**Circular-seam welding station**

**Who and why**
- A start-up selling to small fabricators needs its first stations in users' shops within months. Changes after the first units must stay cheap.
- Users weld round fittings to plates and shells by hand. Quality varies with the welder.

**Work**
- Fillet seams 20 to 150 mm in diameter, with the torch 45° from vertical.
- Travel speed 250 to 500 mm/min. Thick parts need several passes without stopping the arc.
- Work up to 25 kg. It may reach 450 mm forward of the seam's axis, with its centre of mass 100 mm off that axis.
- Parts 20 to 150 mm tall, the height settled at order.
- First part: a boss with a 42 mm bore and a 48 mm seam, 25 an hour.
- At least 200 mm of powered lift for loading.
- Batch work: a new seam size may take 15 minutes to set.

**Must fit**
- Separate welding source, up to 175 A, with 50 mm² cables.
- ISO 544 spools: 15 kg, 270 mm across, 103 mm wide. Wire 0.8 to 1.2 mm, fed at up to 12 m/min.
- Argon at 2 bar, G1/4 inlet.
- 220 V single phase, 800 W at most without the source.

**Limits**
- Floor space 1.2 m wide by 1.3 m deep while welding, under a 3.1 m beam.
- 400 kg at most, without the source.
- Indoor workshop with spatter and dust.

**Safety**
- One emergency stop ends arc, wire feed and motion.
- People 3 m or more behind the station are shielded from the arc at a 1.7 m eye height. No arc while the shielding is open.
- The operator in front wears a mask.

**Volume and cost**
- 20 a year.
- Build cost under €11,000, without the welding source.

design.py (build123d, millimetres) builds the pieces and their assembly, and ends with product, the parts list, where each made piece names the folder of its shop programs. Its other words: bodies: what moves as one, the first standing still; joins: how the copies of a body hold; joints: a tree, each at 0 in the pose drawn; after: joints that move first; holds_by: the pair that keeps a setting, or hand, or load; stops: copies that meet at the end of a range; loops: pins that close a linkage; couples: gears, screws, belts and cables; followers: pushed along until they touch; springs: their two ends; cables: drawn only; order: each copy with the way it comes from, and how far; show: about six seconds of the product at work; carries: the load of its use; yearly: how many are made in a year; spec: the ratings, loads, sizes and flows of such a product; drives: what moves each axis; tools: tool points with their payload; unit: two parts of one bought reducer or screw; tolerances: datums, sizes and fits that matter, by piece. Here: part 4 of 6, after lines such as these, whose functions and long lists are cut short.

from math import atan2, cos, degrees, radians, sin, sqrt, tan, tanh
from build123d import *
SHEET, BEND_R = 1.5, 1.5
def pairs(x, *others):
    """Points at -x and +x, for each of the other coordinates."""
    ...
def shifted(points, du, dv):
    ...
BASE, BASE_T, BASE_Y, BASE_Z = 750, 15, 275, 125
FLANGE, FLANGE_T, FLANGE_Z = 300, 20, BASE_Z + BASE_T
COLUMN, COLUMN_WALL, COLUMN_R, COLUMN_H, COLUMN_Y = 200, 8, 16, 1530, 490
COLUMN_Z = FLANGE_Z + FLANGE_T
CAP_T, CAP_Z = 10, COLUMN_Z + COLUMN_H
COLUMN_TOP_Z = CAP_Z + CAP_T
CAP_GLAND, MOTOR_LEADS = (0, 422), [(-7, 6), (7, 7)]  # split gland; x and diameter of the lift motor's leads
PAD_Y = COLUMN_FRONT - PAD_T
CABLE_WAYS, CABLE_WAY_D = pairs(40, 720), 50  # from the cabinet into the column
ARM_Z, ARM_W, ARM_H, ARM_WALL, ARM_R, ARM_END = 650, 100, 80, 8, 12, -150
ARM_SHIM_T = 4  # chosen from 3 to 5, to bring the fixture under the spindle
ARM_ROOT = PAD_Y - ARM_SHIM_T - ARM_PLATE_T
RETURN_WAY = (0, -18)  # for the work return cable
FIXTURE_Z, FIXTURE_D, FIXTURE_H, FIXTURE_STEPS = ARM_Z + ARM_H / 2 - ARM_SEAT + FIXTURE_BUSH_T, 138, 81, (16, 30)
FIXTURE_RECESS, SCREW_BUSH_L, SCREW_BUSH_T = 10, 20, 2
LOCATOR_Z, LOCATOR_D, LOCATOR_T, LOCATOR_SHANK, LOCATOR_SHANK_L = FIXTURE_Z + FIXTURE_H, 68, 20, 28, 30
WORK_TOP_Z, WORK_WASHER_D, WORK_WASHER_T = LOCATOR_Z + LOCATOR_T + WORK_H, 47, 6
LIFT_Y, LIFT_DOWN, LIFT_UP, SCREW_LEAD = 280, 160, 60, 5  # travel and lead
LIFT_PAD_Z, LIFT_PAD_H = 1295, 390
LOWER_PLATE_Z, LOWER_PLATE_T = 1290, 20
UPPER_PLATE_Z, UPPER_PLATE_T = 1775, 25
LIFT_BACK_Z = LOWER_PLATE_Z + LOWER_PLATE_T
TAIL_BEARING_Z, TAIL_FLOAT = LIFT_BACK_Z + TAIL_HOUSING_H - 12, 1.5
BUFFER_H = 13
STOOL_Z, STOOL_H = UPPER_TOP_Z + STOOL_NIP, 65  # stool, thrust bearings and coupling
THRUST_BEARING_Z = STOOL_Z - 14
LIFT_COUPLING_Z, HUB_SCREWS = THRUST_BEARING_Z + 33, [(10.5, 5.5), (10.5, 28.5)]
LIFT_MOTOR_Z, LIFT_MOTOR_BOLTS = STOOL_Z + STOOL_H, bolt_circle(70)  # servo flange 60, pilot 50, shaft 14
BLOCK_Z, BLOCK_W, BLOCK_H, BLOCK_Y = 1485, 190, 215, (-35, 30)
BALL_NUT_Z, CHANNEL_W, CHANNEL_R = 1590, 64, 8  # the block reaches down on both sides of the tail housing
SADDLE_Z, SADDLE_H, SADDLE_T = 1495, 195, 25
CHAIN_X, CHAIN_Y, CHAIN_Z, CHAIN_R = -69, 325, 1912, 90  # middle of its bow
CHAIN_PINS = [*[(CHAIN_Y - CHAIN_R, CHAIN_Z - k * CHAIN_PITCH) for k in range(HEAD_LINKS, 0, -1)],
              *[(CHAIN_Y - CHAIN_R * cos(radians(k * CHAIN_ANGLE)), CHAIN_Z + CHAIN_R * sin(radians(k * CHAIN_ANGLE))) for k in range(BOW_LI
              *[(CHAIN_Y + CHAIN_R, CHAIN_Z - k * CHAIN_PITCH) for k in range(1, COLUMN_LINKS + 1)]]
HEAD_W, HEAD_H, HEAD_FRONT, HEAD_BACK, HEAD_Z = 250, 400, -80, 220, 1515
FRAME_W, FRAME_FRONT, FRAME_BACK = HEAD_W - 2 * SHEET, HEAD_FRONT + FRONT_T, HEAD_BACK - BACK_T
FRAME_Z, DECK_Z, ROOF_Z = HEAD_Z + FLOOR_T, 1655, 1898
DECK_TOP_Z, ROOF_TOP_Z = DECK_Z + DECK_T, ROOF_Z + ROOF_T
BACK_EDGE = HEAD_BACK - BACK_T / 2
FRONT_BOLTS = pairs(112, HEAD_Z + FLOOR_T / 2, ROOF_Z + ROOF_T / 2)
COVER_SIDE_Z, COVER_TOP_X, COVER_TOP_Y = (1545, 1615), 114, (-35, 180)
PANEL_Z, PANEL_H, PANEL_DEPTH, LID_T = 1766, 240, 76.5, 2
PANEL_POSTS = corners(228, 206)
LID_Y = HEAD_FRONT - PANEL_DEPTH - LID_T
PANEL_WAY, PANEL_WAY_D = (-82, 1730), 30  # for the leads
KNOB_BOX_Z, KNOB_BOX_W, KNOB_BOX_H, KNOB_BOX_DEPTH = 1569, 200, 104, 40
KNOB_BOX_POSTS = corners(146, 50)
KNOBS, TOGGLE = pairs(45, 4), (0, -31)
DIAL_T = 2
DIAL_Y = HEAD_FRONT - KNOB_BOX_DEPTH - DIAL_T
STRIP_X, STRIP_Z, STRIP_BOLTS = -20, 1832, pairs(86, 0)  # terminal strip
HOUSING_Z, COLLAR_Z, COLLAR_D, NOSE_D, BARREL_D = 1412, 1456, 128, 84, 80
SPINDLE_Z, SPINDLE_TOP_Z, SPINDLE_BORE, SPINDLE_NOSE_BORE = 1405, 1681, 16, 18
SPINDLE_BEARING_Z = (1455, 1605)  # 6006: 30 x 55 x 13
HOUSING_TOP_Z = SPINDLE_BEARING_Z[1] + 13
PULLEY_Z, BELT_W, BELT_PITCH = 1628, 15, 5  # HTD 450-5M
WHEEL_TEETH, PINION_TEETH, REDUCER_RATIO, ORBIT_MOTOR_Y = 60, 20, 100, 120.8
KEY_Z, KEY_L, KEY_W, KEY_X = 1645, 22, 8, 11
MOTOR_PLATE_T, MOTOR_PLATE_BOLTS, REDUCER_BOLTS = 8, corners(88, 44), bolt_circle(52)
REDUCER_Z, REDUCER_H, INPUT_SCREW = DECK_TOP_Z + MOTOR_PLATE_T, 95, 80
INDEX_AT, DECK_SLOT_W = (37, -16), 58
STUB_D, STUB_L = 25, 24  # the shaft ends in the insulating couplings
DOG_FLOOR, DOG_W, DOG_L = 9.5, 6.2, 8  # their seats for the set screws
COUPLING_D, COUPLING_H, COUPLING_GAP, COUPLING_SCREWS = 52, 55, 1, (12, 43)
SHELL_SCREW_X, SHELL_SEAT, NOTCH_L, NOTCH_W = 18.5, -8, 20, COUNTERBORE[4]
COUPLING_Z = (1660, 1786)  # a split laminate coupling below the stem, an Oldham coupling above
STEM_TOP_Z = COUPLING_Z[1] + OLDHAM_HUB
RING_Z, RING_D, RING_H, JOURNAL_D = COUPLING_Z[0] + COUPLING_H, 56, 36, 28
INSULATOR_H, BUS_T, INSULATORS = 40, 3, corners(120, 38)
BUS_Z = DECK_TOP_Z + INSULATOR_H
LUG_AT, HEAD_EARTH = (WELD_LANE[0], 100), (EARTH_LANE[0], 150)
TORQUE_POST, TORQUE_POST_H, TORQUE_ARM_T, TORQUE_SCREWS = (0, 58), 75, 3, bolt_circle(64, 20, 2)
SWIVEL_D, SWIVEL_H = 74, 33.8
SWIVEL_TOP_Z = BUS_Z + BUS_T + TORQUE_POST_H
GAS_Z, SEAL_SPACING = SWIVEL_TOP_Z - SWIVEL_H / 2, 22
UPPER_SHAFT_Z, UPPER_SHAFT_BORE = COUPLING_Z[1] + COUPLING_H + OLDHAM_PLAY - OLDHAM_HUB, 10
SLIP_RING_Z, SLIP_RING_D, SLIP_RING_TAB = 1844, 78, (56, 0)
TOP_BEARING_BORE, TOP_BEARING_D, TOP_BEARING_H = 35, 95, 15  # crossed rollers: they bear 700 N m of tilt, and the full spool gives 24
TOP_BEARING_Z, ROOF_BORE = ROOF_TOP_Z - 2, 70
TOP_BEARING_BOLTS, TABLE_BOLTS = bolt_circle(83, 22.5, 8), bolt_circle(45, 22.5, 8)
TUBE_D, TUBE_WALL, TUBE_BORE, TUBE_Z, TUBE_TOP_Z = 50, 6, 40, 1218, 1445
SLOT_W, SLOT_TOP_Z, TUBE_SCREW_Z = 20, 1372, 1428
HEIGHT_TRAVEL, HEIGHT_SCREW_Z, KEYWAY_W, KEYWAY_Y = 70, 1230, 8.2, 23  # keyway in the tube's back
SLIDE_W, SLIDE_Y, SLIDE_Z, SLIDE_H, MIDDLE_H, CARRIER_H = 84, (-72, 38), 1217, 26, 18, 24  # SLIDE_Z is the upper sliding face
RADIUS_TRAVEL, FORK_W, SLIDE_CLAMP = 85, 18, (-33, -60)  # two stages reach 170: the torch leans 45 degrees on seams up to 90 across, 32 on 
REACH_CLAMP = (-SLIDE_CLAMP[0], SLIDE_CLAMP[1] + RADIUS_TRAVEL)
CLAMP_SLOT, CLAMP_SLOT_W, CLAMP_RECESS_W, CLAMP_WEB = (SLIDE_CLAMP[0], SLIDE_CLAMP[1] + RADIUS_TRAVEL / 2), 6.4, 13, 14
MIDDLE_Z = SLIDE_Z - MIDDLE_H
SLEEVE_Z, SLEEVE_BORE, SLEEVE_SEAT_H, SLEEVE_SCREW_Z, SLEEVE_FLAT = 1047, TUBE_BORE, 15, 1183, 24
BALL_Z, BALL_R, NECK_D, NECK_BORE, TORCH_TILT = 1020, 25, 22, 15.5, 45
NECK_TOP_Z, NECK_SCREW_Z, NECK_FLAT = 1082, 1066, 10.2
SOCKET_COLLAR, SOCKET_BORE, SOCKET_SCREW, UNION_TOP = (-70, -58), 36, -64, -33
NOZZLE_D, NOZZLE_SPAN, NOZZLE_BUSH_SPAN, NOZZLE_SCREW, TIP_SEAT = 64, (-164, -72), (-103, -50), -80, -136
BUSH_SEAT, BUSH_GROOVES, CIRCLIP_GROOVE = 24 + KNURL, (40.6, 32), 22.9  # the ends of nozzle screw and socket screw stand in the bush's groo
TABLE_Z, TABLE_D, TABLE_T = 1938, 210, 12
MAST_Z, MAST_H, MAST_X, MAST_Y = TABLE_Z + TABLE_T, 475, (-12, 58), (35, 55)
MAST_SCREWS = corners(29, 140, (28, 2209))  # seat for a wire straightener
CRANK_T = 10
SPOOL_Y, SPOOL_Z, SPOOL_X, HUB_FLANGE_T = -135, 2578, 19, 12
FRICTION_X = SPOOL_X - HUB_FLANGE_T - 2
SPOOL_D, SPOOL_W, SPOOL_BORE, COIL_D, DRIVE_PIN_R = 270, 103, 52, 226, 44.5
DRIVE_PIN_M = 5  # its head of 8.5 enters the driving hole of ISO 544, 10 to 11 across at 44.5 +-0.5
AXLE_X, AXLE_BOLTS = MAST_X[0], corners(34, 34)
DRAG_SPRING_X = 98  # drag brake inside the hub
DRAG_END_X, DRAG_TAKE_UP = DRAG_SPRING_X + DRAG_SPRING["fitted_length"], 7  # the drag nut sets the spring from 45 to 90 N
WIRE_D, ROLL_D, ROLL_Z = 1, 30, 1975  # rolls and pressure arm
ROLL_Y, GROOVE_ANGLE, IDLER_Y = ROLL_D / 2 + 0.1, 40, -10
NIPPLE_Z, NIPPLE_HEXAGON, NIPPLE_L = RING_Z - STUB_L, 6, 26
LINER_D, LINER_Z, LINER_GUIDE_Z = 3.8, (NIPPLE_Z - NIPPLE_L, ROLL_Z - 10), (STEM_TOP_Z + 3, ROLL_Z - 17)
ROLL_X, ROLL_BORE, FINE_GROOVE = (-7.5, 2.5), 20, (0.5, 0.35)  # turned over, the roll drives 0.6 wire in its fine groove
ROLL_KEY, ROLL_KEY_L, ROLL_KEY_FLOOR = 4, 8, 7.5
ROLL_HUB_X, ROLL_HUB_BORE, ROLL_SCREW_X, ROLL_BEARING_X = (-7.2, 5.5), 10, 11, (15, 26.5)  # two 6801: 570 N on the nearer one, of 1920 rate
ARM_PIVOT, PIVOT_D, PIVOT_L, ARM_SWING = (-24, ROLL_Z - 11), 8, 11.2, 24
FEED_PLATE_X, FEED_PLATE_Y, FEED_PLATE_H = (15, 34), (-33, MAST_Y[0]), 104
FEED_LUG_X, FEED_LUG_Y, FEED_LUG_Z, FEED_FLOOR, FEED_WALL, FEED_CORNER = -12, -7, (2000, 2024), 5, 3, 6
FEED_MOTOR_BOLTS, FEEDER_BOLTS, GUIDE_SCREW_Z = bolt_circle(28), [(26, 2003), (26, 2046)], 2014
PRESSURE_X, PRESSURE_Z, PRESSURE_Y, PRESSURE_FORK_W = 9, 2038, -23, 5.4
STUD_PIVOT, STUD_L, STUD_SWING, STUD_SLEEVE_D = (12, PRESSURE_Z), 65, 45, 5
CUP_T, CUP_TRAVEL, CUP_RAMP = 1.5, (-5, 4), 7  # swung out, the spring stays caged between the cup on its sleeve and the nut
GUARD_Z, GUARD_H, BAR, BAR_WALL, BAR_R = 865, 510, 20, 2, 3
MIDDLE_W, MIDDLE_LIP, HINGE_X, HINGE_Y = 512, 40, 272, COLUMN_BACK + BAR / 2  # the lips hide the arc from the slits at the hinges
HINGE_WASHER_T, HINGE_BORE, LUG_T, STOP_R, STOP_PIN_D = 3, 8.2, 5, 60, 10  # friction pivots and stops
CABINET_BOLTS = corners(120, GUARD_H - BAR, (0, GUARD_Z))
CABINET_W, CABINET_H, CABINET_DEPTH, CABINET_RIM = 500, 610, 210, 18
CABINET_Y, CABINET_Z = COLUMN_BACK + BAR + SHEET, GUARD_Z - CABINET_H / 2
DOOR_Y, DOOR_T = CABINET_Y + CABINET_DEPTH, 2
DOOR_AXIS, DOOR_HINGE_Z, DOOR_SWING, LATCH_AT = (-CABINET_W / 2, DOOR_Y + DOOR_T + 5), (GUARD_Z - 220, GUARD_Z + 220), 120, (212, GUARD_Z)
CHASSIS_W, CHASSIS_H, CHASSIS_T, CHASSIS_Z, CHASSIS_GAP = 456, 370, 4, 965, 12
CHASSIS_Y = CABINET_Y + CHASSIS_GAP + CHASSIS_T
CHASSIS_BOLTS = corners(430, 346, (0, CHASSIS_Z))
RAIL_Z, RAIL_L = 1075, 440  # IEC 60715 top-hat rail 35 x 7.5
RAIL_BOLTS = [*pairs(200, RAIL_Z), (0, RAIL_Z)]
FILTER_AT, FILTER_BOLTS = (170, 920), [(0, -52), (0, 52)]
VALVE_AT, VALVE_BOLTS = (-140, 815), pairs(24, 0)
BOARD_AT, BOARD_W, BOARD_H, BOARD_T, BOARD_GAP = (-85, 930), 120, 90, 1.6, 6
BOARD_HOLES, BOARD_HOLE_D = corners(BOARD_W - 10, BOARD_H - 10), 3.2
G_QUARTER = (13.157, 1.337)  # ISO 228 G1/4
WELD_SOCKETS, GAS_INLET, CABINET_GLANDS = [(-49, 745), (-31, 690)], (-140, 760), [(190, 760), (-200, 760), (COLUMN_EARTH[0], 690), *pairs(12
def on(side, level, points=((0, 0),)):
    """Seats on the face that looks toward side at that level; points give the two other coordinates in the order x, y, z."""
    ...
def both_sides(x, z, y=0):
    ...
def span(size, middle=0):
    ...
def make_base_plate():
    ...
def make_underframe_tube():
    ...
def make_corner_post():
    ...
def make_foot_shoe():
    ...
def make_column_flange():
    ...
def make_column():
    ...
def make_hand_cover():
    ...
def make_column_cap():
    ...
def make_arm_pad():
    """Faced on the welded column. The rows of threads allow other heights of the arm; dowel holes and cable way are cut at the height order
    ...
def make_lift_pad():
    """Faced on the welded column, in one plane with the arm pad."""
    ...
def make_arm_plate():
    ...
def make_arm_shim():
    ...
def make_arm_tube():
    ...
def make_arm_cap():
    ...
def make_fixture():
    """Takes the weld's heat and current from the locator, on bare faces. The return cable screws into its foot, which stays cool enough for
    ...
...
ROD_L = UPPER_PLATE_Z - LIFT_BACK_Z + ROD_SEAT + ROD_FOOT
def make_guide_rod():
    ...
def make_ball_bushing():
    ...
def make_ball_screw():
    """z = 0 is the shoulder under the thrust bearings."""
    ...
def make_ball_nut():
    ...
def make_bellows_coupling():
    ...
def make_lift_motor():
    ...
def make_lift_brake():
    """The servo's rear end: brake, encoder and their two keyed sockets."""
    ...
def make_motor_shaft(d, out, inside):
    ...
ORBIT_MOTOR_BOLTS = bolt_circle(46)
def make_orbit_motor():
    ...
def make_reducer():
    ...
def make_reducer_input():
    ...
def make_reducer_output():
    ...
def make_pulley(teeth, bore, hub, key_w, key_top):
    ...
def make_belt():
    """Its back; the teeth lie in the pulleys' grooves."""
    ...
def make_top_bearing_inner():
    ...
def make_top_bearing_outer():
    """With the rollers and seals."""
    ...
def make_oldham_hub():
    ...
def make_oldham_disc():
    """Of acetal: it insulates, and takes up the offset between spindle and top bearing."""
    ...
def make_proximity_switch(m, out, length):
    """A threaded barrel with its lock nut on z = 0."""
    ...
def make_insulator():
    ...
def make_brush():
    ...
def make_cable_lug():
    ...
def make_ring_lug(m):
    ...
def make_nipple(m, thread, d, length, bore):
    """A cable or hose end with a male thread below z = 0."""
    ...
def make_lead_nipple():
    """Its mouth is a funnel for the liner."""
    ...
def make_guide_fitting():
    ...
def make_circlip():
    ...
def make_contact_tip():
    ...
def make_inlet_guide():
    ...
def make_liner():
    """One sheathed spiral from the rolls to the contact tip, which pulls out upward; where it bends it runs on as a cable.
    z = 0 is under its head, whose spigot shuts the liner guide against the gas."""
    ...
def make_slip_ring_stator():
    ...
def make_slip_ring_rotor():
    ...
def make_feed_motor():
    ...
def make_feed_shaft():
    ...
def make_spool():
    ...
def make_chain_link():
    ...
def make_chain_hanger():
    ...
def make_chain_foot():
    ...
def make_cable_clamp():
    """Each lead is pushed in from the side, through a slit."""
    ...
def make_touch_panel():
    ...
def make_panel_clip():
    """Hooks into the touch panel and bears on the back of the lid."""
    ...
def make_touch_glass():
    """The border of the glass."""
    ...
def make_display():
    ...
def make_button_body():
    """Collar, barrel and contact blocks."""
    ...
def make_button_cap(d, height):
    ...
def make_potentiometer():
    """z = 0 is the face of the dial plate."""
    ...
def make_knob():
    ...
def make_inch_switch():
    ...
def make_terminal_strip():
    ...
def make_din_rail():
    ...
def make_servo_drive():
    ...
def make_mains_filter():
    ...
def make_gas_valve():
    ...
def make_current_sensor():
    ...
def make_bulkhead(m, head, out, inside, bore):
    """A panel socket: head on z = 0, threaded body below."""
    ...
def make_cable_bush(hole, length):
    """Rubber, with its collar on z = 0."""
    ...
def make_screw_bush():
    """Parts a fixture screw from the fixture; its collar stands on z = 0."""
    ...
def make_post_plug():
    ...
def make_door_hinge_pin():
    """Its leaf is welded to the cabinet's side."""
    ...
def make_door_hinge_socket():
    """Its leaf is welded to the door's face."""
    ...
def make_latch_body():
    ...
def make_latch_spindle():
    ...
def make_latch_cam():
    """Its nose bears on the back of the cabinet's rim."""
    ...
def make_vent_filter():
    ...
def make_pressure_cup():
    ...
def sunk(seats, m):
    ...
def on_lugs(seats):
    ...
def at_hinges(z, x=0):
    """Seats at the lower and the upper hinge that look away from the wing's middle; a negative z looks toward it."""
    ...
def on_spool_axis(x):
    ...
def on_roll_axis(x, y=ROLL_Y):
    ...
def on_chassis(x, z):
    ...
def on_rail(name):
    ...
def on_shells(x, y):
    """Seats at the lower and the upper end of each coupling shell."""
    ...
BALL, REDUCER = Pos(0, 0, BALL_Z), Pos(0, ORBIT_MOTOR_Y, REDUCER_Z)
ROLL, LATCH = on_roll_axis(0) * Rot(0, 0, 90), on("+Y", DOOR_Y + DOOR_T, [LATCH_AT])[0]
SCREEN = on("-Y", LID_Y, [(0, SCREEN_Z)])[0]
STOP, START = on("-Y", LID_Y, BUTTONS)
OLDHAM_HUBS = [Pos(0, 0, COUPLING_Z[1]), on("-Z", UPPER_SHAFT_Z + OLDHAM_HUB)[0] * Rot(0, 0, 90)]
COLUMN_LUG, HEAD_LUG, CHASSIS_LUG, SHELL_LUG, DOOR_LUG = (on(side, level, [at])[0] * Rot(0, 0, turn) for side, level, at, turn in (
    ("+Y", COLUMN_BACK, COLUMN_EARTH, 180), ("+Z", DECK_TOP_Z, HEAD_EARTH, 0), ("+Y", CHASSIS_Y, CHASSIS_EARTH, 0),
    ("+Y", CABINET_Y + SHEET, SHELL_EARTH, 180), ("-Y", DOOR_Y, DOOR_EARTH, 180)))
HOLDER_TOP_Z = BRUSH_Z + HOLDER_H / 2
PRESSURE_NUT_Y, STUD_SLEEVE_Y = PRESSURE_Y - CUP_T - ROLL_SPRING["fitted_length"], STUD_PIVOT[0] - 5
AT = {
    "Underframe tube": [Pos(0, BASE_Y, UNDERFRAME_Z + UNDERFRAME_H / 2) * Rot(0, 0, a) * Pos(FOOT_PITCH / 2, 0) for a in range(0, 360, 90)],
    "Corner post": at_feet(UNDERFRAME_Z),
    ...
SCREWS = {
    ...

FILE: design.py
    "Coupling screw": ("ISO4762", 4, 20, on_shells(SHELL_SCREW_X, SHELL_SEAT)),
    "Coupling set screw": ("ISO4026", 6, 16, on_shells(0, -DOG_FLOOR - 16)),
    "Latch screw": ("ISO7380", 6, 10, [LATCH * on("-Z", -20)[0]]),
    "Oldham set screw": ("ISO4026", 6, 16, [hub * on(side, y, [(0, COUPLING_SCREWS[0])])[0] for hub in OLDHAM_HUBS for side, y in zip(("-Y", "+Y"), span(2 * DOG_FLOOR + 32))]),
    "Holder screw": ("ISO4762", 6, 55, on("+Z", HOLDER_TOP_Z, INSULATORS[1:3]) + on_lugs(AT["Pigtail lug"])),
    "Lug screw": ("ISO4762", 8, 16, on("+Z", BUS_Z + BUS_T + 4, [LUG_AT])),
    "Torque arm screw": ("ISO4762", 4, 10, on("+Z", SWIVEL_TOP_Z, TORQUE_SCREWS)),
    "Top bearing screw": ("ISO4762", 4, 20, sunk(on("+Z", TOP_BEARING_Z + TOP_BEARING_H, TOP_BEARING_BOLTS), 4)),
    "Slip ring screw": ("ISO4762", 4, 10, on("-Z", ROOF_Z - 2, [SLIP_RING_TAB])),
    "Rotor set screw": ("ISO4026", 4, 6, both_sides(STUB_D / 2 - 0.02 + 6, SLIP_RING_Z + 3)),
    "Cover screw": ("ISO7380", 4, 10, [seat for z in COVER_SIDE_Z for seat in both_sides(HEAD_W / 2, z, BACK_EDGE)] + on("+Z", ROOF_TOP_Z + SHEET, pairs(COVER_TOP_X, *COVER_TOP_Y))),
    "Front screw": ("ISO7380", 5, 16, on("-Y", HEAD_FRONT, FRONT_BOLTS)),
    "Lid screw": ("ISO4762", 4, 10, on("-Y", LID_Y, shifted(PANEL_POSTS, 0, PANEL_Z))),
    "Knob box screw": ("ISO4762", 4, 20, on("+Y", FRAME_FRONT, shifted(KNOB_BOX_POSTS, 0, KNOB_BOX_Z))),
    "Strip screw": ("ISO4762", 4, 10, on("+Y", FRAME_FRONT + 4, shifted(STRIP_BOLTS, STRIP_X, STRIP_Z))),
    "Tube screw": ("ISO7380", 5, 10, both_sides(TUBE_D / 2 - 3, TUBE_SCREW_Z)),
    "Slide screw": ("ISO4026", 8, 16, on("+Y", KEYWAY_Y + 16, [(0, HEIGHT_SCREW_Z)])),
    "Sleeve set screw": ("ISO4026", 8, 16, on("+X", SLEEVE_FLAT + 16, [(0, SLEEVE_SCREW_Z)])),
    "Neck screw": ("ISO4026", 6, 12, on("+X", NECK_FLAT + 12, [(0, NECK_SCREW_Z)])),
    "Socket screw": ("ISO4026", 6, 12, on("+Y", BUSH_GROOVES[1] / 2 + 12, [(0, BALL_Z + SOCKET_SCREW)])),
    "Nozzle screw": ("ISO4762", 6, 12, on("-Y", -BUSH_GROOVES[0] / 2 - 12, [(0, BALL_Z + NOZZLE_SCREW)])),
    "Table screw": ("ISO4762", 4, 30, sunk(on("-Z", TOP_BEARING_Z, TABLE_BOLTS), 4)),
    "Mast screw": ("ISO7380", 8, 16, on("-Y", MAST_Y[0], MAST_SCREWS)),
    "Axle screw": ("ISO4762", 8, 25, on("-X", AXLE_X - CRANK_T, shifted(AXLE_BOLTS, SPOOL_Y, SPOOL_Z))),
    "Drive pin": ("ISO4762", DRIVE_PIN_M, 12, [on_spool_axis(SPOOL_X) * Pos(0, -DRIVE_PIN_R)]),
    "Drag screw": ("ISO4026", 8, 35, [on_spool_axis(DRAG_END_X + 14)]),
    "Feeder screw": ("ISO4762", 5, 35, on("+Y", MAST_Y[1], FEEDER_BOLTS)),
    "Feed motor screw": ("ISO4762", 3, 25, on("-X", FEED_PLATE_X[0], shifted(FEED_MOTOR_BOLTS, ROLL_Y, ROLL_Z))),
    "Roll set screw": ("ISO4026", 4, 6, on("-Y", ROLL_Y - 9, [(ROLL_SCREW_X, ROLL_Z)])),
    "Idler screw": ("ISO4762", 6, 16, on("-X", -3, [(IDLER_Y, ROLL_Z)])),
    "Pivot screw": ("ISO4762", 5, 40, on("-X", FEED_PLATE_X[0] - PIVOT_L - 1, [ARM_PIVOT])),
    "Hinge bolt": ("ISO7380", 8, 50, at_hinges(GUARD_H / 2 + LUG_T)),
    "Cabinet bolt": ("ISO4762", 8, 35, on("+Y", CABINET_Y + SHEET, CABINET_BOLTS)),
    "Chassis screw": ("ISO4762", 6, 12, on("+Y", CHASSIS_Y, CHASSIS_BOLTS)),
    "Rail screw": ("ISO4762", 4, 6, on("+Y", CHASSIS_Y + 1, RAIL_BOLTS)),
    "Unit screw": ("ISO4762", 4, 8, on("+Y", CHASSIS_Y + 3, UNIT_BOLTS)),
    "Board screw": ("ISO7380", 3, 6, on("+Y", CHASSIS_Y + BOARD_GAP + BOARD_T, shifted(BOARD_HOLES, *BOARD_AT))),
    "Earth screw": ("ISO4762", 5, 8, on_lugs([COLUMN_LUG, HEAD_LUG])),
    "Guide set screw": ("ISO4026", 4, 8, on("-X", -10.97, [(0, GUIDE_SCREW_Z)])),
}


def placed(name, piece):
    return [place * piece for place in AT[name]]


def screws(name):
    *size, seats = SCREWS[name]
    screw = make_screw(*size)
    return [seat * screw for seat in seats]


if __name__ == "__main__":
    assembly = Compound(children=[
        Pos(0, BASE_Y, BASE_Z) * make_base_plate(),  # Base plate-1
        *placed("Underframe tube", make_underframe_tube()),  # Underframe tube
        *placed("Corner post", make_corner_post()),  # Corner post
        *placed("Foot shoe", make_foot_shoe()),  # Foot shoe
        *placed("Foot", make_foot()),  # Foot
        *placed("Foot pad", make_foot_pad()),  # Foot pad
        *placed("Foot nut", make_nut(20, 30, 10)),  # Foot nut
        Pos(0, COLUMN_Y, FLANGE_Z) * make_column_flange(),  # Column flange-1
        Pos(0, COLUMN_Y, COLUMN_Z) * make_column(),  # Column-1
        Pos(0, COLUMN_Y, CAP_Z) * make_column_cap(),  # Column cap-1
        Pos(*CAP_GLAND, COLUMN_TOP_Z) * make_split_gland(),  # Cap gland-1
        *placed("Hand cover", make_hand_cover()),  # Hand cover
        Pos(0, PAD_Y, ARM_Z) * make_arm_pad(),  # Arm pad-1
        Pos(0, PAD_Y, LIFT_PAD_Z) * make_lift_pad(),  # Lift pad-1
        Pos(0, PAD_Y - ARM_SHIM_T, ARM_Z) * make_arm_shim(),  # Arm shim-1
        Pos(0, ARM_ROOT, ARM_Z) * make_arm_plate(),  # Arm plate-1
        Pos(0, 0, ARM_Z) * make_arm_tube(),  # Arm tube-1
        Pos(0, ARM_END, ARM_Z) * make_arm_cap(),  # Arm cap-1
        *placed("Arm washer", make_ring(13, 24, 2.5)),  # Arm washer
        *placed("Arm dowel", make_pin(8, 32)),  # Arm dowel
        Pos(0, 0, FIXTURE_Z) * make_fixture(),  # Fixture-1
        Pos(0, 0, FIXTURE_Z) * make_fixture_bush(),  # Fixture bush-1
        *placed("Screw bush", make_screw_bush()),  # Screw bush
        *placed("Fixture washer", make_ring(6.4, 12, 1.6)),  # Fixture washer
        on("+Y", ARM_ROOT - 1.5, shifted([RETURN_WAY], 0, ARM_Z))[0] * make_ring(20, 24.3, 50),  # Column bush-1
        Pos(0, 0, LOCATOR_Z) * make_locator(),  # Locator-1
        on("-Z", FIXTURE_Z + FIXTURE_RECESS)[0] * make_nipple(10, 14, 19, 20, 0),  # Return ferrule-1
        Pos(0, 0, LOCATOR_Z + LOCATOR_T) * make_work_boss(),  # Work boss-1
        Pos(0, 0, WORK_TOP_Z) * make_work_washer(),  # Work washer-1
        Pos(0, LIFT_Y, LIFT_BACK_Z) * make_lift_back(),  # Lift back-1
        Pos(0, LIFT_Y, LOWER_PLATE_Z) * make_lower_plate(),  # Lower plate-1
        Pos(0, LIFT_Y, UPPER_PLATE_Z) * make_upper_plate(),  # Upper plate-1
        *placed("Lift dowel", make_pin(6, 24)),  # Lift dowel
        *placed("Pad dowel", make_pin(8, 32)),  # Pad dowel
        *placed("Guide rod", make_guide_rod()),  # Guide rod
        *placed("Buffer", make_ring(33, 48, BUFFER_H)),  # Buffer
        *placed("Lift switch", make_proximity_switch(12, 35, 55)),  # Lift switch
        Pos(0, LIFT_Y, LIFT_BACK_Z) * make_tail_housing(),  # Tail housing-1
        Pos(0, LIFT_Y, LIFT_BACK_Z) * GREASE_SEAT * make_grease_nipple(),  # Grease nipple-1
        Pos(0, LIFT_Y, TAIL_BEARING_Z) * make_inner_ring(15, 32, 9),  # Tail bearing inner-1
        Pos(0, LIFT_Y, TAIL_BEARING_Z) * make_outer_ring(15, 32, 9),  # Tail bearing outer-1
        *placed("Thrust bearing inner", make_inner_ring(15, 32, 9)),  # Thrust bearing inner
        *placed("Thrust bearing outer", make_outer_ring(15, 32, 9)),  # Thrust bearing outer
        Pos(0, LIFT_Y, THRUST_BEARING_Z) * make_ball_screw(),  # Ball screw-1
        Pos(0, LIFT_Y, THRUST_BEARING_Z + 18) * make_locknut(15, 25, 8),  # Lift locknut-1
        Pos(0, LIFT_Y, LIFT_COUPLING_Z) * make_bellows_coupling(),  # Lift coupling-1
        Pos(0, LIFT_Y, STOOL_Z) * make_motor_stool(),  # Motor stool-1
        Pos(0, LIFT_Y, LIFT_MOTOR_Z) * make_lift_motor(),  # Lift motor-1
        Pos(0, LIFT_Y, LIFT_MOTOR_Z) * make_lift_brake(),  # Lift brake and encoder-1
        Pos(0, LIFT_Y, LIFT_MOTOR_Z) * make_motor_shaft(14, 30, 56.9),  # Lift rotor-1
        Pos(0, LIFT_Y, BLOCK_Z) * make_carriage_block(),  # Carriage block-1
        *placed("Ball bushing", make_ball_bushing()),  # Ball bushing
        Pos(0, LIFT_Y, BALL_NUT_Z) * make_ball_nut(),  # Ball nut-1
        Pos(0, HEAD_BACK, SADDLE_Z) * make_saddle(),  # Saddle-1
        Pos(CHAIN_X, CHAIN_PINS[-1][0], COLUMN_TOP_Z) * make_chain_foot(),  # Chain foot-1
        Pos(CHAIN_X, *CHAIN_PINS[0]) * make_chain_hanger(),  # Chain hanger-1
        *placed("Cable clamp", make_cable_clamp()),  # Cable clamp
        *placed("Chain link", make_chain_link()),  # Chain link
        Pos(0, 0, HEAD_Z) * make_head_floor(),  # Head floor-1
        Pos(0, BACK_EDGE, FRAME_Z) * make_head_back(),  # Head back-1
        *placed("Head dowel", make_pin(10, 28)),  # Head dowel
        *placed("Frame dowel", make_pin(6, 24)),  # Frame dowel
        *placed("Cheek", make_cheek()),  # Cheek
        Pos(0, 0, DECK_Z) * make_deck(),  # Deck-1
        Pos(0, 0, ROOF_Z) * make_head_roof(),  # Head roof-1
        Pos(0, HEAD_FRONT, HEAD_Z) * make_head_front(),  # Head front-1
        on("+Y", FRAME_FRONT, [PANEL_WAY])[0] * make_cable_bush(PANEL_WAY_D, 11),  # Panel bush-1
        Pos(0, 0, HEAD_Z) * make_right_cover(),  # Right cover-1
        Pos(0, 0, HEAD_Z) * make_left_cover(),  # Left cover-1
        on("-Y", HEAD_FRONT, [(0, PANEL_Z)])[0] * make_panel_box(),  # Panel box-1
        *placed("Panel post", make_spacer_post(PANEL_DEPTH - SHEET)),  # Panel post
        Pos(0, LID_Y, PANEL_Z) * make_panel_lid(),  # Panel lid-1
        SCREEN * make_touch_panel(),  # Touch panel-1
        SCREEN * make_touch_glass(),  # Touch glass-1
        SCREEN * make_display(),  # Display-1
        *placed("Panel clip", make_panel_clip()),  # Panel clip
        *placed("Button nut", make_nut(22, 27, 6)),  # Button nut
        STOP * make_button_body(),  # Stop switch-1
        STOP * make_button_cap(38, 46),  # Stop button-1
        START * make_button_body(),  # Start switch-1
        START * make_button_cap(22, 26),  # Start button-1
        on("+Y", HEAD_FRONT - KNOB_BOX_DEPTH, [(0, KNOB_BOX_Z)])[0] * make_knob_box(),  # Knob box-1
        *placed("Knob box post", make_ring(4, 7.1, KNOB_BOX_DEPTH)),  # Knob box post
        Pos(0, DIAL_Y, KNOB_BOX_Z) * make_dial_plate(),  # Dial plate-1
        *placed("Potentiometer", make_potentiometer()),  # Potentiometer
        *placed("Potentiometer nut", make_nut(9.5, 13, 2.5)),  # Potentiometer nut
        *placed("Knob", make_knob()),  # Knob
        on("-Y", DIAL_Y, shifted([TOGGLE], 0, KNOB_BOX_Z))[0] * make_inch_switch(),  # Inch switch-1
        on("+Y", DIAL_Y + DIAL_T + SHEET, shifted([TOGGLE], 0, KNOB_BOX_Z))[0] * make_nut(12, 15, 2.5),  # Inch switch nut-1
        Pos(STRIP_X, FRAME_FRONT, STRIP_Z) * make_terminal_strip(),  # Terminal strip-1
        Pos(0, 0, HOUSING_Z) * make_spindle_housing(),  # Spindle housing-1
        Pos(0, 0, HOUSING_Z + 1) * make_spatter_ring(),  # Spatter ring-1
        *placed("Spindle bearing inner", make_inner_ring(30, 55, 13)),  # Spindle bearing inner
        *placed("Spindle bearing outer", make_outer_ring(30, 55, 13)),  # Spindle bearing outer
        Pos(0, 0, SPINDLE_Z) * make_spindle(),  # Spindle-1
        Pos(0, 0, SPINDLE_BEARING_Z[0] + 13) * make_bearing_spacer(),  # Bearing spacer-1
        Pos(0, 0, HOUSING_TOP_Z) * make_locknut(30, 45, 8),  # Spindle locknut-1
        Pos(KEY_X, 0, KEY_Z) * make_key(KEY_W, 5, KEY_L),  # Wheel key-1
        Pos(0, 0, PULLEY_Z) * make_pulley(WHEEL_TEETH, 28, 48, KEY_W, 16.2),  # Spindle pulley-1
        Pos(0, 0, PULLEY_Z + 2) * make_belt(),  # Belt-1
        Pos(0, ORBIT_MOTOR_Y, PULLEY_Z) * make_pulley(PINION_TEETH, 14, 30, 5, 9.3),  # Motor pulley-1
        Pos(4, ORBIT_MOTOR_Y, KEY_Z + 3) * make_key(5, 5, KEY_L),  # Pinion key-1
        Pos(0, ORBIT_MOTOR_Y, DECK_TOP_Z) * make_motor_plate(),  # Motor plate-1
        *placed("Motor plate washer", make_ring(6.4, 12, 1.6)),  # Motor plate washer
        REDUCER * make_reducer(),  # Reducer-1
        REDUCER * make_reducer_input(),  # Reducer input-1
        REDUCER * make_reducer_output(),  # Reducer output-1
        REDUCER * Pos(0, 0, REDUCER_H) * make_orbit_motor(),  # Orbit motor-1
        REDUCER * Pos(0, 0, REDUCER_H) * make_motor_shaft(8, 25, 47.4),  # Orbit rotor-1
        Pos(*INDEX_AT, DECK_TOP_Z) * make_proximity_switch(8, 26.5, 40),  # Index switch-1
        *placed("Coupling shell", make_coupling_shell()),  # Coupling shell
        *placed("Oldham hub", make_oldham_hub()),  # Oldham hub
        Pos(0, 0, COUPLING_Z[1] + COUPLING_H / 2) * make_oldham_disc(),  # Oldham disc-1
        Pos(0, 0, RING_Z) * make_current_stem(),  # Current stem-1
        on("-Z", NIPPLE_Z)[0] * make_lead_nipple(),  # Lead nipple-1
        on("-Z", NIPPLE_Z - NIPPLE_HEXAGON)[0] * make_ring(12.92, 14.5, 30),  # Lead sleeve-1
        Pos(0, 0, STEM_TOP_Z) * make_guide_fitting(),  # Guide fitting-1
        Pos(0, 0, LINER_GUIDE_Z[0]) * make_ring(4, 6, LINER_GUIDE_Z[1] - LINER_GUIDE_Z[0]),  # Liner guide-1
        Pos(0, 0, LINER_GUIDE_Z[1]) * make_liner(),  # Liner-1
        *placed("Insulator", make_insulator()),  # Insulator
        Pos(0, 0, BUS_Z) * make_bus_plate(),  # Bus plate-1
        Pos(*LUG_AT, BUS_Z + BUS_T) * make_cable_lug(),  # Cable lug-1
        on("-Z", BUS_Z, [LUG_AT])[0] * make_nut(8, 13, 6.8),  # Lug nut-1
        *placed("Brush holder", make_brush_holder()),  # Brush holder
        *placed("Brush", make_brush()),  # Brush
        *placed("Brush spring", make_brush_spring()),  # Brush spring
        *placed("Pigtail lug", make_ring_lug(6)),  # Pigtail lug
        Pos(0, 0, GAS_Z) * make_gas_swivel(),  # Gas swivel-1
        *placed("Swivel seal", make_o_ring(27.5, 2.5)),  # Swivel seal
        on("-X", -SWIVEL_D / 2, [(0, GAS_Z)])[0] * make_nipple(10, 8, 13, 14, 4),  # Gas fitting-1
        Pos(*TORQUE_POST, BUS_Z + BUS_T) * make_spacer_post(TORQUE_POST_H),  # Torque post-1
        on("-Z", BUS_Z, [TORQUE_POST])[0] * make_nut(4, 7, 3.2),  # Torque post nut-1
        Pos(0, 0, SWIVEL_TOP_Z - TORQUE_ARM_T) * make_torque_arm(),  # Torque arm-1
        Pos(0, 0, UPPER_SHAFT_Z) * make_upper_shaft(),  # Upper shaft-1
        Pos(0, 0, SLIP_RING_Z) * make_slip_ring_stator(),  # Slip ring stator-1
        Pos(0, 0, SLIP_RING_Z) * make_slip_ring_rotor(),  # Slip ring rotor-1
        Pos(0, 0, TOP_BEARING_Z) * make_top_bearing_inner(),  # Top bearing inner-1
        Pos(0, 0, TOP_BEARING_Z) * make_top_bearing_outer(),  # Top bearing outer-1
        Pos(0, 0, TUBE_Z) * make_torch_tube(),  # Torch tube-1
        Pos(0, 0, SLIDE_Z) * make_slide_body(),  # Slide body-1
        Pos(0, 0, MIDDLE_Z) * make_middle_slide(),  # Middle slide-1
        Pos(*REACH_CLAMP, SLIDE_Z + SLIDE_H) * make_reach_screw(),  # Reach screw-1
        Pos(0, 0, MIDDLE_Z) * make_carrier(),  # Carrier-1
        on("-Z", MIDDLE_Z - CLAMP_WEB, [SLIDE_CLAMP])[0] * make_clamp_screw(),  # Clamp screw-1
        Pos(0, 0, SLEEVE_Z) * make_torch_sleeve(),  # Torch sleeve-1
        BALL * make_torch_ball(),  # Torch ball-1
        BALL * make_torch_nut(),  # Torch nut-1
        BALL * make_torch_socket(),  # Torch socket-1
        BALL * make_lead_union(),  # Lead union-1
        BALL * make_nozzle_bush(),  # Nozzle bush-1
        BALL * on("-Z", NOZZLE_BUSH_SPAN[0])[0] * make_circlip(),  # Bush circlip-1
        BALL * make_nozzle(),  # Nozzle-1
        BALL * Pos(0, 0, TIP_SEAT) * make_contact_tip(),  # Contact tip-1
        Pos(0, 0, TABLE_Z) * make_turntable(),  # Turntable-1
        Pos(0, 0, MAST_Z) * make_mast(),  # Mast-1

        Pos(AXLE_X - CRANK_T, SPOOL_Y, SPOOL_Z) * make_mast_crank(),  # Mast crank-1
        on_spool_axis(AXLE_X) * make_spool_axle(),  # Spool axle-1
        on_spool_axis(FRICTION_X) * make_ring(20.2, 38, 2),  # Friction disc-1
        on_spool_axis(SPOOL_X) * make_spool_hub(),  # Spool hub-1
        on_spool_axis(DRAG_SPRING_X - 3) * make_ring(20.2, 30, 3),  # Thrust washer-1
        on_spool_axis(DRAG_SPRING_X) * make_drag_spring(),  # Drag spring-1
        on_spool_axis(DRAG_END_X) * make_ring(8.4, 35, 3),  # End washer-1
        on_spool_axis(DRAG_END_X + 3) * make_nut(8, 13, 6.8, 2.4),  # Drag nut-1
        on_spool_axis(SPOOL_X) * make_spool(),  # Spool-1
        on_spool_axis(SPOOL_X + 6) * make_ring(130, COIL_D, SPOOL_W - 12),  # Wire coil-1
        on_spool_axis(SPOOL_X + SPOOL_W) * make_hub_nut(),  # Hub nut-1
        Pos(0, 0, MAST_Z) * make_feed_plate(),  # Feed plate-1
        on_roll_axis(FEED_PLATE_X[1]) * make_feed_motor(),  # Feed motor-1
        ROLL * Pos(0, 0, FEED_PLATE_X[1]) * make_feed_shaft(),  # Feed shaft-1
        ROLL * make_roll_shaft(),  # Roll shaft-1
        *placed("Roll bearing inner", make_inner_ring(12, 21, 5)),  # Roll bearing inner
        *placed("Roll bearing outer", make_outer_ring(12, 21, 5)),  # Roll bearing outer
        ROLL * make_roll_hub(),  # Roll hub-1
        ROLL * Pos(ROLL_KEY_FLOOR, 0, sum(ROLL_X) / 2) * make_key(ROLL_KEY, ROLL_KEY, ROLL_KEY_L),  # Roll key-1
        ROLL * make_drive_roll(),  # Drive roll-1
        ROLL * on("-Z", ROLL_X[0])[0] * make_thumb_screw(),  # Roll screw-1
        Pos(PRESSURE_X, *ARM_PIVOT) * make_pressure_arm(),  # Pressure arm-1
        on("-X", FEED_PLATE_X[0], [ARM_PIVOT])[0] * make_pivot_bush(),  # Pivot bush-1
        *placed("Pivot washer", make_ring(5.3, 10, 1)),  # Pivot washer
        on("+X", FEED_PLATE_X[1] + 1, [ARM_PIVOT])[0] * make_nut(5, 8, 4.7, 1.5),  # Pivot nut-1
        on_roll_axis(3, IDLER_Y) * make_ring(6, 10, 1),  # Feeder shim-1
        on_roll_axis(-3, IDLER_Y) * make_inner_ring(6, 19, 6),  # Idler inner-1
        on_roll_axis(-3, IDLER_Y) * make_outer_ring(6, 19, 6),  # Idler outer-1
        Pos(PRESSURE_X, *STUD_PIVOT) * make_eye_bolt(),  # Pressure stud-1
        on("-X", FEED_PLATE_X[0], [STUD_PIVOT])[0] * make_ring(5.1, 9, 3),  # Stud spacer-1
        on("-X", FEED_PLATE_X[0], [STUD_PIVOT])[0] * make_shoulder_screw(),  # Stud screw-1
        on("-Y", STUD_SLEEVE_Y, [(PRESSURE_X, PRESSURE_Z)])[0] * make_ring(4.1, STUD_SLEEVE_D, STUD_SLEEVE_Y - PRESSURE_Y + CUP_TRAVEL[0]),  # Stud sleeve-1
        on("-Y", PRESSURE_Y, [(PRESSURE_X, PRESSURE_Z)])[0] * make_pressure_cup(),  # Pressure cup-1
        on("-Y", PRESSURE_Y - CUP_T, [(PRESSURE_X, PRESSURE_Z)])[0] * make_roll_spring(),  # Roll spring-1
        on("-Y", PRESSURE_NUT_Y, [(PRESSURE_X, PRESSURE_Z)])[0] * make_knurled_nut(),  # Pressure nut-1
        Pos(0, 0, FEED_LUG_Z[1]) * make_inlet_guide(),  # Inlet guide-1
        *placed("Middle rail", make_middle_rail()),  # Middle rail
        Pos(0, HINGE_Y + BAR / 2, GUARD_Z) * make_middle_sheet(),  # Middle sheet-1
        *placed("Rail sleeve", make_rail_sleeve()),  # Rail sleeve
        *placed("Stop lug", make_stop_lug()),  # Stop lug
        *placed("Hinge lug", make_hinge_lug()),  # Hinge lug
        *placed("Hinge rail", make_hinge_rail()),  # Hinge rail
        *placed("Hinge bush", make_hinge_bush()),  # Hinge bush
        *placed("Side rail", make_side_rail()),  # Side rail
        *placed("Wing post", make_wing_post()),  # Wing post
        *placed("Post plug", make_post_plug()),  # Post plug
        *placed("Wing brace", make_wing_brace()),  # Wing brace
        *placed("Wing gusset", make_wing_gusset()),  # Wing gusset
        *placed("Wing sheet", make_wing_sheet()),  # Wing sheet
        *placed("Stop pin", make_pin(STOP_PIN_D, 28)),  # Stop pin
        *placed("Hinge washer", make_ring(8.4, 20, HINGE_WASHER_T)),  # Hinge washer
        *placed("Disc springs", make_disc_springs()),  # Disc springs
        *placed("Jam nut", make_nut(8, 13, 4)),  # Jam nut
        *placed("Screen switch", make_proximity_switch(12, 25, 25 + LUG_T)),  # Screen switch
        *placed("Hinge nut", make_nut(8, 13, 6.8, 2.4)),  # Hinge nut
        Pos(0, CABINET_Y, CABINET_Z) * make_cabinet_shell(),  # Cabinet shell-1
        Pos(0, CABINET_Y, CABINET_Z + CABINET_H - SHEET) * make_cabinet_top(),  # Cabinet top-1
        Pos(0, CABINET_Y, CABINET_Z) * make_cabinet_bottom(),  # Cabinet bottom-1
        Pos(0, DOOR_Y, GUARD_Z) * make_cabinet_door(),  # Cabinet door-1
        Pos(*DOOR_AXIS, GUARD_Z) * make_door_stop(),  # Door stop-1
        *placed("Door hinge pin", make_door_hinge_pin()),  # Door hinge pin
        *placed("Door hinge socket", make_door_hinge_socket()),  # Door hinge socket
        LATCH * make_latch_body(),  # Latch body-1
        LATCH * make_latch_spindle(),  # Latch spindle-1
        LATCH * make_latch_cam(),  # Latch cam-1
        LATCH * on("-Z", -DOOR_T)[0] * make_nut(22, 27, 5),  # Latch nut-1
        *placed("Vent filter", make_vent_filter()),  # Vent filter
        *placed("Chassis post", make_ring(6, 8.7, CHASSIS_GAP)),  # Chassis post
        *placed("Cable sleeve", make_cable_bush(CABLE_WAY_D, 34)),  # Cable sleeve
        *placed("Weld socket", make_bulkhead(24, 36, 14, 40, 13)),  # Weld socket
        *placed("Socket nut", make_nut(24, 30, 6)),  # Socket nut
        on("-Z", CABINET_Z, [GAS_INLET])[0] * make_bulkhead(16, 24, 22, 24, G_QUARTER[0]),  # Gas inlet-1
        *placed("Cabinet gland", make_gland()),  # Cabinet gland
        *placed("Gland nut", make_nut(16, 22, 5)),  # Gland nut
        on_chassis(0, CHASSIS_Z) * make_chassis(),  # Chassis-1
        on_chassis(0, RAIL_Z) * make_din_rail(),  # DIN rail-1
        on_rail("Terminal blocks"),  # Terminal blocks-1
        on_rail("PLC"),  # PLC-1
        on_rail("Safety relay"),  # Safety relay-1
        on_rail("Power supply"),  # Power supply-1
        on_rail("Contactor"),  # Contactor-1
        on_rail("Breaker"),  # Breaker-1
        on_rail("Isolator"),  # Isolator-1
        *placed("Servo drive", make_servo_drive()),  # Servo drive
        on_chassis(*FILTER_AT) * make_mains_filter(),  # Mains filter-1
        on_chassis(*VALVE_AT) * make_gas_valve(),  # Gas valve-1
        on_chassis(*VALVE_AT) * on("-X", -15, [(20, 0)])[0] * make_nipple(10, 8, 22, 36, 0),  # Pressure switch-1
        Pos(*WELD_SOCKETS[0], CABINET_Z + 14) * make_current_sensor(),  # Current sensor-1
        *placed("Earth lug", make_ring_lug(5)),  # Earth lug
        *placed("Earth stud", make_clinch_stud()),  # Earth stud
        *placed("Earth nut", make_nut(5, 8, 4.7)),  # Earth nut
        *placed("Board post", make_ring(3, 4.2, CHASSIS_T + BOARD_GAP)),  # Board post
        on("+Y", CHASSIS_Y + BOARD_GAP, [BOARD_AT])[0] * Rot(0, 0, 180) * make_feeder_board(),  # Feeder board-1
        *screws("Column bolt"),  # Column bolt
        *screws("Hand cover screw"),  # Hand cover screw
        *screws("Arm bolt"),  # Arm bolt
        *screws("Fixture screw"),  # Fixture screw
        *screws("Locator screw"),  # Locator screw
        *screws("Work screw"),  # Work screw
        *screws("Lift bolt"),  # Lift bolt
        *screws("Lower plate screw"),  # Lower plate screw
        *screws("Rod screw"),  # Rod screw
        *screws("Upper plate screw"),  # Upper plate screw
        *screws("Tail screw"),  # Tail screw
        *screws("Bushing screw"),  # Bushing screw
        *screws("Ball nut screw"),  # Ball nut screw
        *screws("Lift flag screw"),  # Lift flag screw
        *screws("Lift motor screw"),  # Lift motor screw
        *screws("Hub screw"),  # Hub screw
        *screws("Saddle screw"),  # Saddle screw
        *screws("Head bolt"),  # Head bolt
        *screws("Chain foot screw"),  # Chain foot screw
        *screws("Chain hanger screw"),  # Chain hanger screw
        *screws("Floor screw"),  # Floor screw
        *screws("Cheek screw"),  # Cheek screw
        *screws("Roof screw"),  # Roof screw
        *screws("Housing screw"),  # Housing screw
        *screws("Deck screw"),  # Deck screw
        *screws("Motor plate screw"),  # Motor plate screw
        *screws("Reducer screw"),  # Reducer screw
        *screws("Orbit motor screw"),  # Orbit motor screw
        *screws("Input set screw"),  # Input set screw
        *screws("Wheel set screw"),  # Wheel set screw
        *screws("Pinion set screw"),  # Pinion set screw
        *screws("Index flag screw"),  # Index flag screw
        *screws("Coupling screw"),  # Coupling screw
        *screws("Coupling set screw"),  # Coupling set screw
        *screws("Latch screw"),  # Latch screw
        *screws("Oldham set screw"),  # Oldham set screw
        *screws("Holder screw"),  # Holder screw
        *screws("Lug screw"),  # Lug screw
        *screws("Torque arm screw"),  # Torque arm screw
        *screws("Top bearing screw"),  # Top bearing screw
        *screws("Slip ring screw"),  # Slip ring screw
        *screws("Rotor set screw"),  # Rotor set screw
        *screws("Cover screw"),  # Cover screw
        *screws("Front screw"),  # Front screw
        *screws("Lid screw"),  # Lid screw
        *screws("Knob box screw"),  # Knob box screw
        *screws("Strip screw"),  # Strip screw
        *screws("Tube screw"),  # Tube screw
        *screws("Slide screw"),  # Slide screw
        *screws("Sleeve set screw"),  # Sleeve set screw
        *screws("Neck screw"),  # Neck screw
        *screws("Socket screw"),  # Socket screw
        *screws("Nozzle screw"),  # Nozzle screw
        *screws("Table screw"),  # Table screw
        *screws("Mast screw"),  # Mast screw
        *screws("Axle screw"),  # Axle screw
        *screws("Drive pin"),  # Drive pin
        *screws("Drag screw"),  # Drag screw
        *screws("Feeder screw"),  # Feeder screw
        *screws("Feed motor screw"),  # Feed motor screw
        *screws("Roll set screw"),  # Roll set screw
        *screws("Idler screw"),  # Idler screw
        *screws("Pivot screw"),  # Pivot screw
        *screws("Hinge bolt"),  # Hinge bolt
        *screws("Cabinet bolt"),  # Cabinet bolt
        *screws("Chassis screw"),  # Chassis screw
        *screws("Rail screw"),  # Rail screw
        *screws("Unit screw"),  # Unit screw
        *screws("Board screw"),  # Board screw
        *screws("Earth screw"),  # Earth screw
        *screws("Guide set screw"),  # Guide set screw
    ])


# ================================================================ parts list
WHITE, OCHRE, PURPLE, BLUE, YELLOW = "#e8e8e8 paint", "#dca53c paint", "#4f3596 paint", "#1468b4 paint", "#f0c020 paint"
DARK, STEEL_BLUE, LIGHT_BLUE, SILVER = "#4c4c4c paint", "#6a9cae paint", "#86d4dc paint", "#e4e4e6 paint"
S235, DC01, C45, AL, BRASS, LAMINATE = "mild steel S235", "steel DC01", "steel C45", "aluminium 6061-T6", "brass C360", "phenolic laminate"


def made(material, finish, *names):
    return {name: {"folder": name.lower().replace(" ", "_"), "material": material, "finish": finish} for name in names}


def bought(what, material, finish, grams, *threads):
    return {"bought": what, "material": material, "finish": finish, "grams": grams, **({"threads": list(threads)} if threads else {})}


def thread(male, d, pitch, start, end):
    """Its ends are heights on the piece's axis, or points."""
    start, end = ([0, 0, p] if isinstance(p, (int, float)) else list(p) for p in (start, end))
    return {"male": male, "d": d, "pitch": pitch, "from": start, "to": end}


FOOT_UNIT = "levelling mount M20, pad 140"
SCREW_UNIT = "ball screw 20 x 5 with nut SFI2005, ends machined"
LIFT_SERVO = "AC servo motor 400 W 220 V 2.8 A, 1.27 N m, 3000 rpm, with 24 V brake and encoder"
ORBIT_SERVO = "AC servo motor 100 W 220 V 1.1 A, 0.32 N m, 3000 rpm, with encoder"
REDUCER_UNIT = "planetary reducer size 60, 100:1, 15 N m"
FEED_UNIT = "planetary gear motor 36 mm, 24 V 2.5 A, 160 rpm, 2 N m, with encoder"
SLIP_RING = "through-bore slip ring 25, 6 x 10 A"
TOP_BEARING = "sealed crossed roller bearing CRBF 3515 AD, 35 x 95 x 15"
OLDHAM_UNIT = "Oldham coupling 52 x 55, bores 25, with hollow acetal disc, 30 N m"
DOOR_HINGE, DOOR_LATCH = "weld-on lift-off hinge 10 x 60", "quarter-turn cabinet latch 22 with square socket"
TOUCH_PANEL = "touch panel 7 inch 24 V 5 W"
STOP_UNIT, START_UNIT = "emergency stop switch 22 mm, two NC contacts", "push button switch 22 mm, one NO contact"
SPOOL_UNIT = "spool of welding wire ER70S-6, 1.0 mm, 15 kg"
GREEN_SCREWS = ("Lid screw", "Front screw", "Cover screw", "Nozzle screw", "Locator screw")

PIECES = {
    **made(S235, WHITE, "Base plate", "Underframe tube", "Corner post", "Foot shoe", "Column flange", "Column", "Column cap", "Arm pad", "Lift pad", "Arm plate", "Arm tube", "Arm cap"),
    **made(S235, OCHRE, "Middle rail", "Rail sleeve", "Stop lug", "Hinge lug", "Hinge rail", "Hinge bush", "Side rail", "Wing post", "Wing brace"),
    **made(DC01, OCHRE, "Middle sheet", "Wing sheet"),
    **made(DC01, "#f2d250 paint", "Wing gusset"),
    **made(DC01, PURPLE, "Cabinet shell", "Cabinet top", "Cabinet bottom", "Cabinet door"),
    **made(S235, PURPLE, "Door stop"),
    **made(DC01, BLUE, "Right cover", "Left cover"),
    **made(DC01, WHITE, "Panel box", "Panel lid", "Hand cover"),
    **made(DC01, "#1c7a28 paint", "Knob box"),
    **made("galvanised steel DX51D", "zinc steel", "Chassis"),
    **made(S235, "zinc steel", "Arm shim"),
    **made(S235, DARK, "Turntable", "Mast", "Mast crank"),
    **made(S235, "blackened steel", "Bearing spacer"),
    **made(C45, STEEL_BLUE, "Fixture"),
    **made(C45, "blackened steel", "Spindle", "Upper shaft", "Spool axle", "Roll shaft", "Drive roll"),
    **made(AL, SILVER, "Lift back", "Lower plate", "Upper plate", "Tail housing", "Dial plate"),
    **made(AL, "aluminium", "Motor stool", "Carriage block", "Head floor", "Head back", "Cheek", "Deck", "Motor plate", "Torch ball"),
    **made(AL, "#8c9094 paint", "Head roof"),
    **made(AL, DARK, "Saddle", "Slide body", "Middle slide", "Carrier"),
    **made(AL, YELLOW, "Head front"),
    **made(AL, STEEL_BLUE, "Spindle housing"),
    **made(AL, LIGHT_BLUE, "Torch tube"),
    **made(AL, "#2cc0cc paint", "Torch nut", "Torch socket"),
    **made(BRASS, "brass", "Locator", "Current stem", "Gas swivel", "Brush holder", "Lead union", "Spatter ring", "Pivot bush"),
    **made("brass C260", "brass", "Work washer"),
    **made("copper", "copper", "Bus plate", "Nozzle"),
    **made(LAMINATE, "#6a4426 plastic", "Coupling shell", "Fixture bush", "Roll hub"),
    **made("PTFE", "white plastic", "Nozzle bush"),
    **made(LAMINATE, "#484848 plastic", "Feed plate", "Pressure arm"),
    **made(LAMINATE, "#86d4dc plastic", "Torch sleeve"),
    **made("acetal (POM)", "#d4e2e6 plastic", "Spool hub", "Hub nut", "Torque arm"),
    **made("spring steel", "steel", "Brush spring", "Drag spring", "Roll spring"),
    **made("FR4", "green plastic", "Feeder board"),
    **{name: {"bought": f"{standard} M{m}x{length}"} for name, (standard, m, length, _) in SCREWS.items()},
    **{name: {"bought": what} for name, what in {
        "Foot nut": "ISO4035 M20", "Lug nut": "ISO4032 M8", "Torque post nut": "ISO4032 M4", "Hinge nut": "ISO7040 M8", "Pressure nut": "DIN466 M4",
        "Arm washer": "ISO7089 M12", "Arm dowel": "ISO2338 8x32", "Pad dowel": "ISO2338 8x32", "Lift dowel": "ISO2338 6x24",
        "Head dowel": "ISO2338 10x28", "Frame dowel": "ISO2338 6x24", "Jam nut": "ISO4035 M8", "Drag nut": "ISO7040 M8",
        "Motor plate washer": "ISO7089 M6", "Fixture washer": "ISO7089 M6", "Pivot washer": "ISO7089 M5", "Pivot nut": "ISO7040 M5", "Earth stud": "STUD M5x12", "Earth nut": "ISO4032 M5",
        "Cabinet gland": "GLAND M16", "Knob box post": "STANDOFF M4x40", "Chassis post": "STANDOFF M6x12", "Board post": "STANDOFF M3x10",
        "Tail bearing inner": "BEARING 6002", "Tail bearing outer": "BEARING 6002", "Roll bearing inner": "BEARING 6801", "Roll bearing outer": "BEARING 6801",
        "Idler inner": "BEARING 626", "Idler outer": "BEARING 626"}.items()},
    "Swivel seal": {"bought": "ORING 27.5x2.5", "material": "rubber FKM"},
    "Work boss": {**bought("workpiece: steel boss 48 x 42, tacked on a flange 56", "steel", "blackened steel", 115), "prop": True},
    "Foot": bought(FOOT_UNIT, "steel", "#262a28 paint", 1900, thread(True, 20, 2.5, 51, 105)),
    "Foot pad": bought(FOOT_UNIT, "rubber", "#1e4a24 rubber", 300),
    "Cap gland": bought("split cable gland M32 x 1.5 for two ready-made leads", "PA6", "black plastic", 25, thread(True, 32, 1.5, 0, -10)),
    "Return ferrule": bought("crimp stud M10 for 50 mm2 cable", "copper", "copper", 50, thread(True, 10, 1.5, 0, -14)),
    "Screw bush": bought("insulating flanged bush for M6, 6.4 x 8.8 x 21", LAMINATE, "#6a4426 plastic", 1),
    "Column bush": bought("rubber cable bush 24 x 20 x 50", "rubber", "black rubber", 9),
    "Guide rod": bought("hardened linear shaft 30 h6, one end tapped M8", "hardened shaft steel", "chrome", 2680, thread(False, 8, 1.25, ROD_L, ROD_L - 20)),
    "Ball bushing": bought("sealed linear ball bushing LMK30UU", "steel", "steel", 400),
    "Buffer": bought("rubber buffer ring 48 x 33 x 13", "rubber", "#d8d8d8 rubber", 14),
    "Lift switch": bought("inductive proximity switch M12, 24 V PNP", "brass", "nickel", 30, thread(True, 12, 1, 0, -20)),
    "Index switch": bought("inductive proximity switch M8, 24 V PNP", "brass", "nickel", 15, thread(True, 8, 1, 0, -13.5)),
    "Grease nipple": bought("grease nipple DIN 71412 M6", "steel", "blackened steel", 3, thread(True, 6, 1, 0, -5)),
    "Thrust bearing inner": bought("angular contact ball bearing 7002, 15 x 32 x 9", "steel", "steel", 10),
    "Thrust bearing outer": bought("angular contact ball bearing 7002, 15 x 32 x 9", "steel", "steel", 22),
    "Spindle bearing inner": bought("sealed ball bearing 6006-2RS C3, 30 x 55 x 13", "steel", "steel", 40),
    "Spindle bearing outer": bought("sealed ball bearing 6006-2RS C3, 30 x 55 x 13", "steel", "steel", 80),
    "Top bearing inner": bought(TOP_BEARING, "steel", "steel", 220),
    "Top bearing outer": bought(TOP_BEARING, "steel", "steel", 430),
    "Oldham hub": bought(OLDHAM_UNIT, "aluminium", "aluminium", 90, *[thread(False, 6, 1, *[(0, side * d / 2, COUPLING_SCREWS[0]) for d in (COUPLING_D, STUB_D)]) for side in (-1, 1)]),
    "Oldham disc": bought(OLDHAM_UNIT, "acetal (POM)", "black plastic", 35),
    "Ball screw": bought(SCREW_UNIT, "steel", "steel", 1300, thread(True, 15, 1, 18, 32)),
    "Ball nut": bought(SCREW_UNIT, "steel", "steel", 300),
    "Lift locknut": bought("self-locking slotted locknut M15 x 1", "steel", "blackened steel", 16, thread(False, 15, 1, 0, 8)),
    "Spindle locknut": bought("self-locking slotted locknut M30 x 1.5", "steel", "blackened steel", 50, thread(False, 30, 1.5, 0, 8)),
    "Lift coupling": bought("metal shaft coupling with clamping hubs, 32 x 34, bores 12 and 14, 5 N m", "aluminium", "aluminium", 50,
                            *[thread(False, 4, 0.7, (-0.5, *at), (-11, *at)) for at in HUB_SCREWS]),
    "Lift motor": bought(LIFT_SERVO, "aluminium", "#465456 paint", 1150),
    "Lift brake and encoder": bought(LIFT_SERVO, "aluminium", "#8498a0 paint", 450),
    "Lift rotor": bought(LIFT_SERVO, "steel", "steel", 105),
    "Orbit motor": bought(ORBIT_SERVO, "aluminium", "black paint", 420),
    "Orbit rotor": bought(ORBIT_SERVO, "steel", "steel", 28),
    "Reducer": bought(REDUCER_UNIT, "steel", "steel", 920, *[thread(False, 5, 0.8, (*at, 0), (*at, 11)) for at in REDUCER_BOLTS],
                      *[thread(False, 4, 0.7, (*at, REDUCER_H), (*at, REDUCER_H - 10)) for at in ORBIT_MOTOR_BOLTS[::2]]),
    "Reducer input": bought(REDUCER_UNIT, "steel", "steel", 80, thread(False, 4, 0.7, (9, 0, INPUT_SCREW), (4, 0, INPUT_SCREW))),
    "Reducer output": bought(REDUCER_UNIT, "steel", "steel", 100),
    "Spindle pulley": bought("timing pulley HTD 60-5M-15, bore 28 with keyway", "aluminium", "aluminium", 350,
                             thread(False, 5, 0.8, (24, 0, 24), (16.2, 0, 24)), thread(False, 5, 0.8, (*INDEX_AT, 19), (*INDEX_AT, 7))),
    "Motor pulley": bought("timing pulley HTD 20-5M-15, bore 14 with keyway", "steel", "steel", 120, thread(False, 5, 0.8, (15, 0, 24), (9.3, 0, 24))),
    "Belt": bought("timing belt HTD 450-5M-15", "rubber", "black rubber", 28),
    "Wheel key": bought("parallel key DIN 6885-3 A 8 x 5 x 22", "steel", "steel", 6),
    "Pinion key": bought("parallel key DIN 6885 A 5 x 5 x 22", "steel", "steel", 4),
    "Chain link": bought("cable chain link 22 x 38, R90", "PA6", "#555555 plastic", 16),
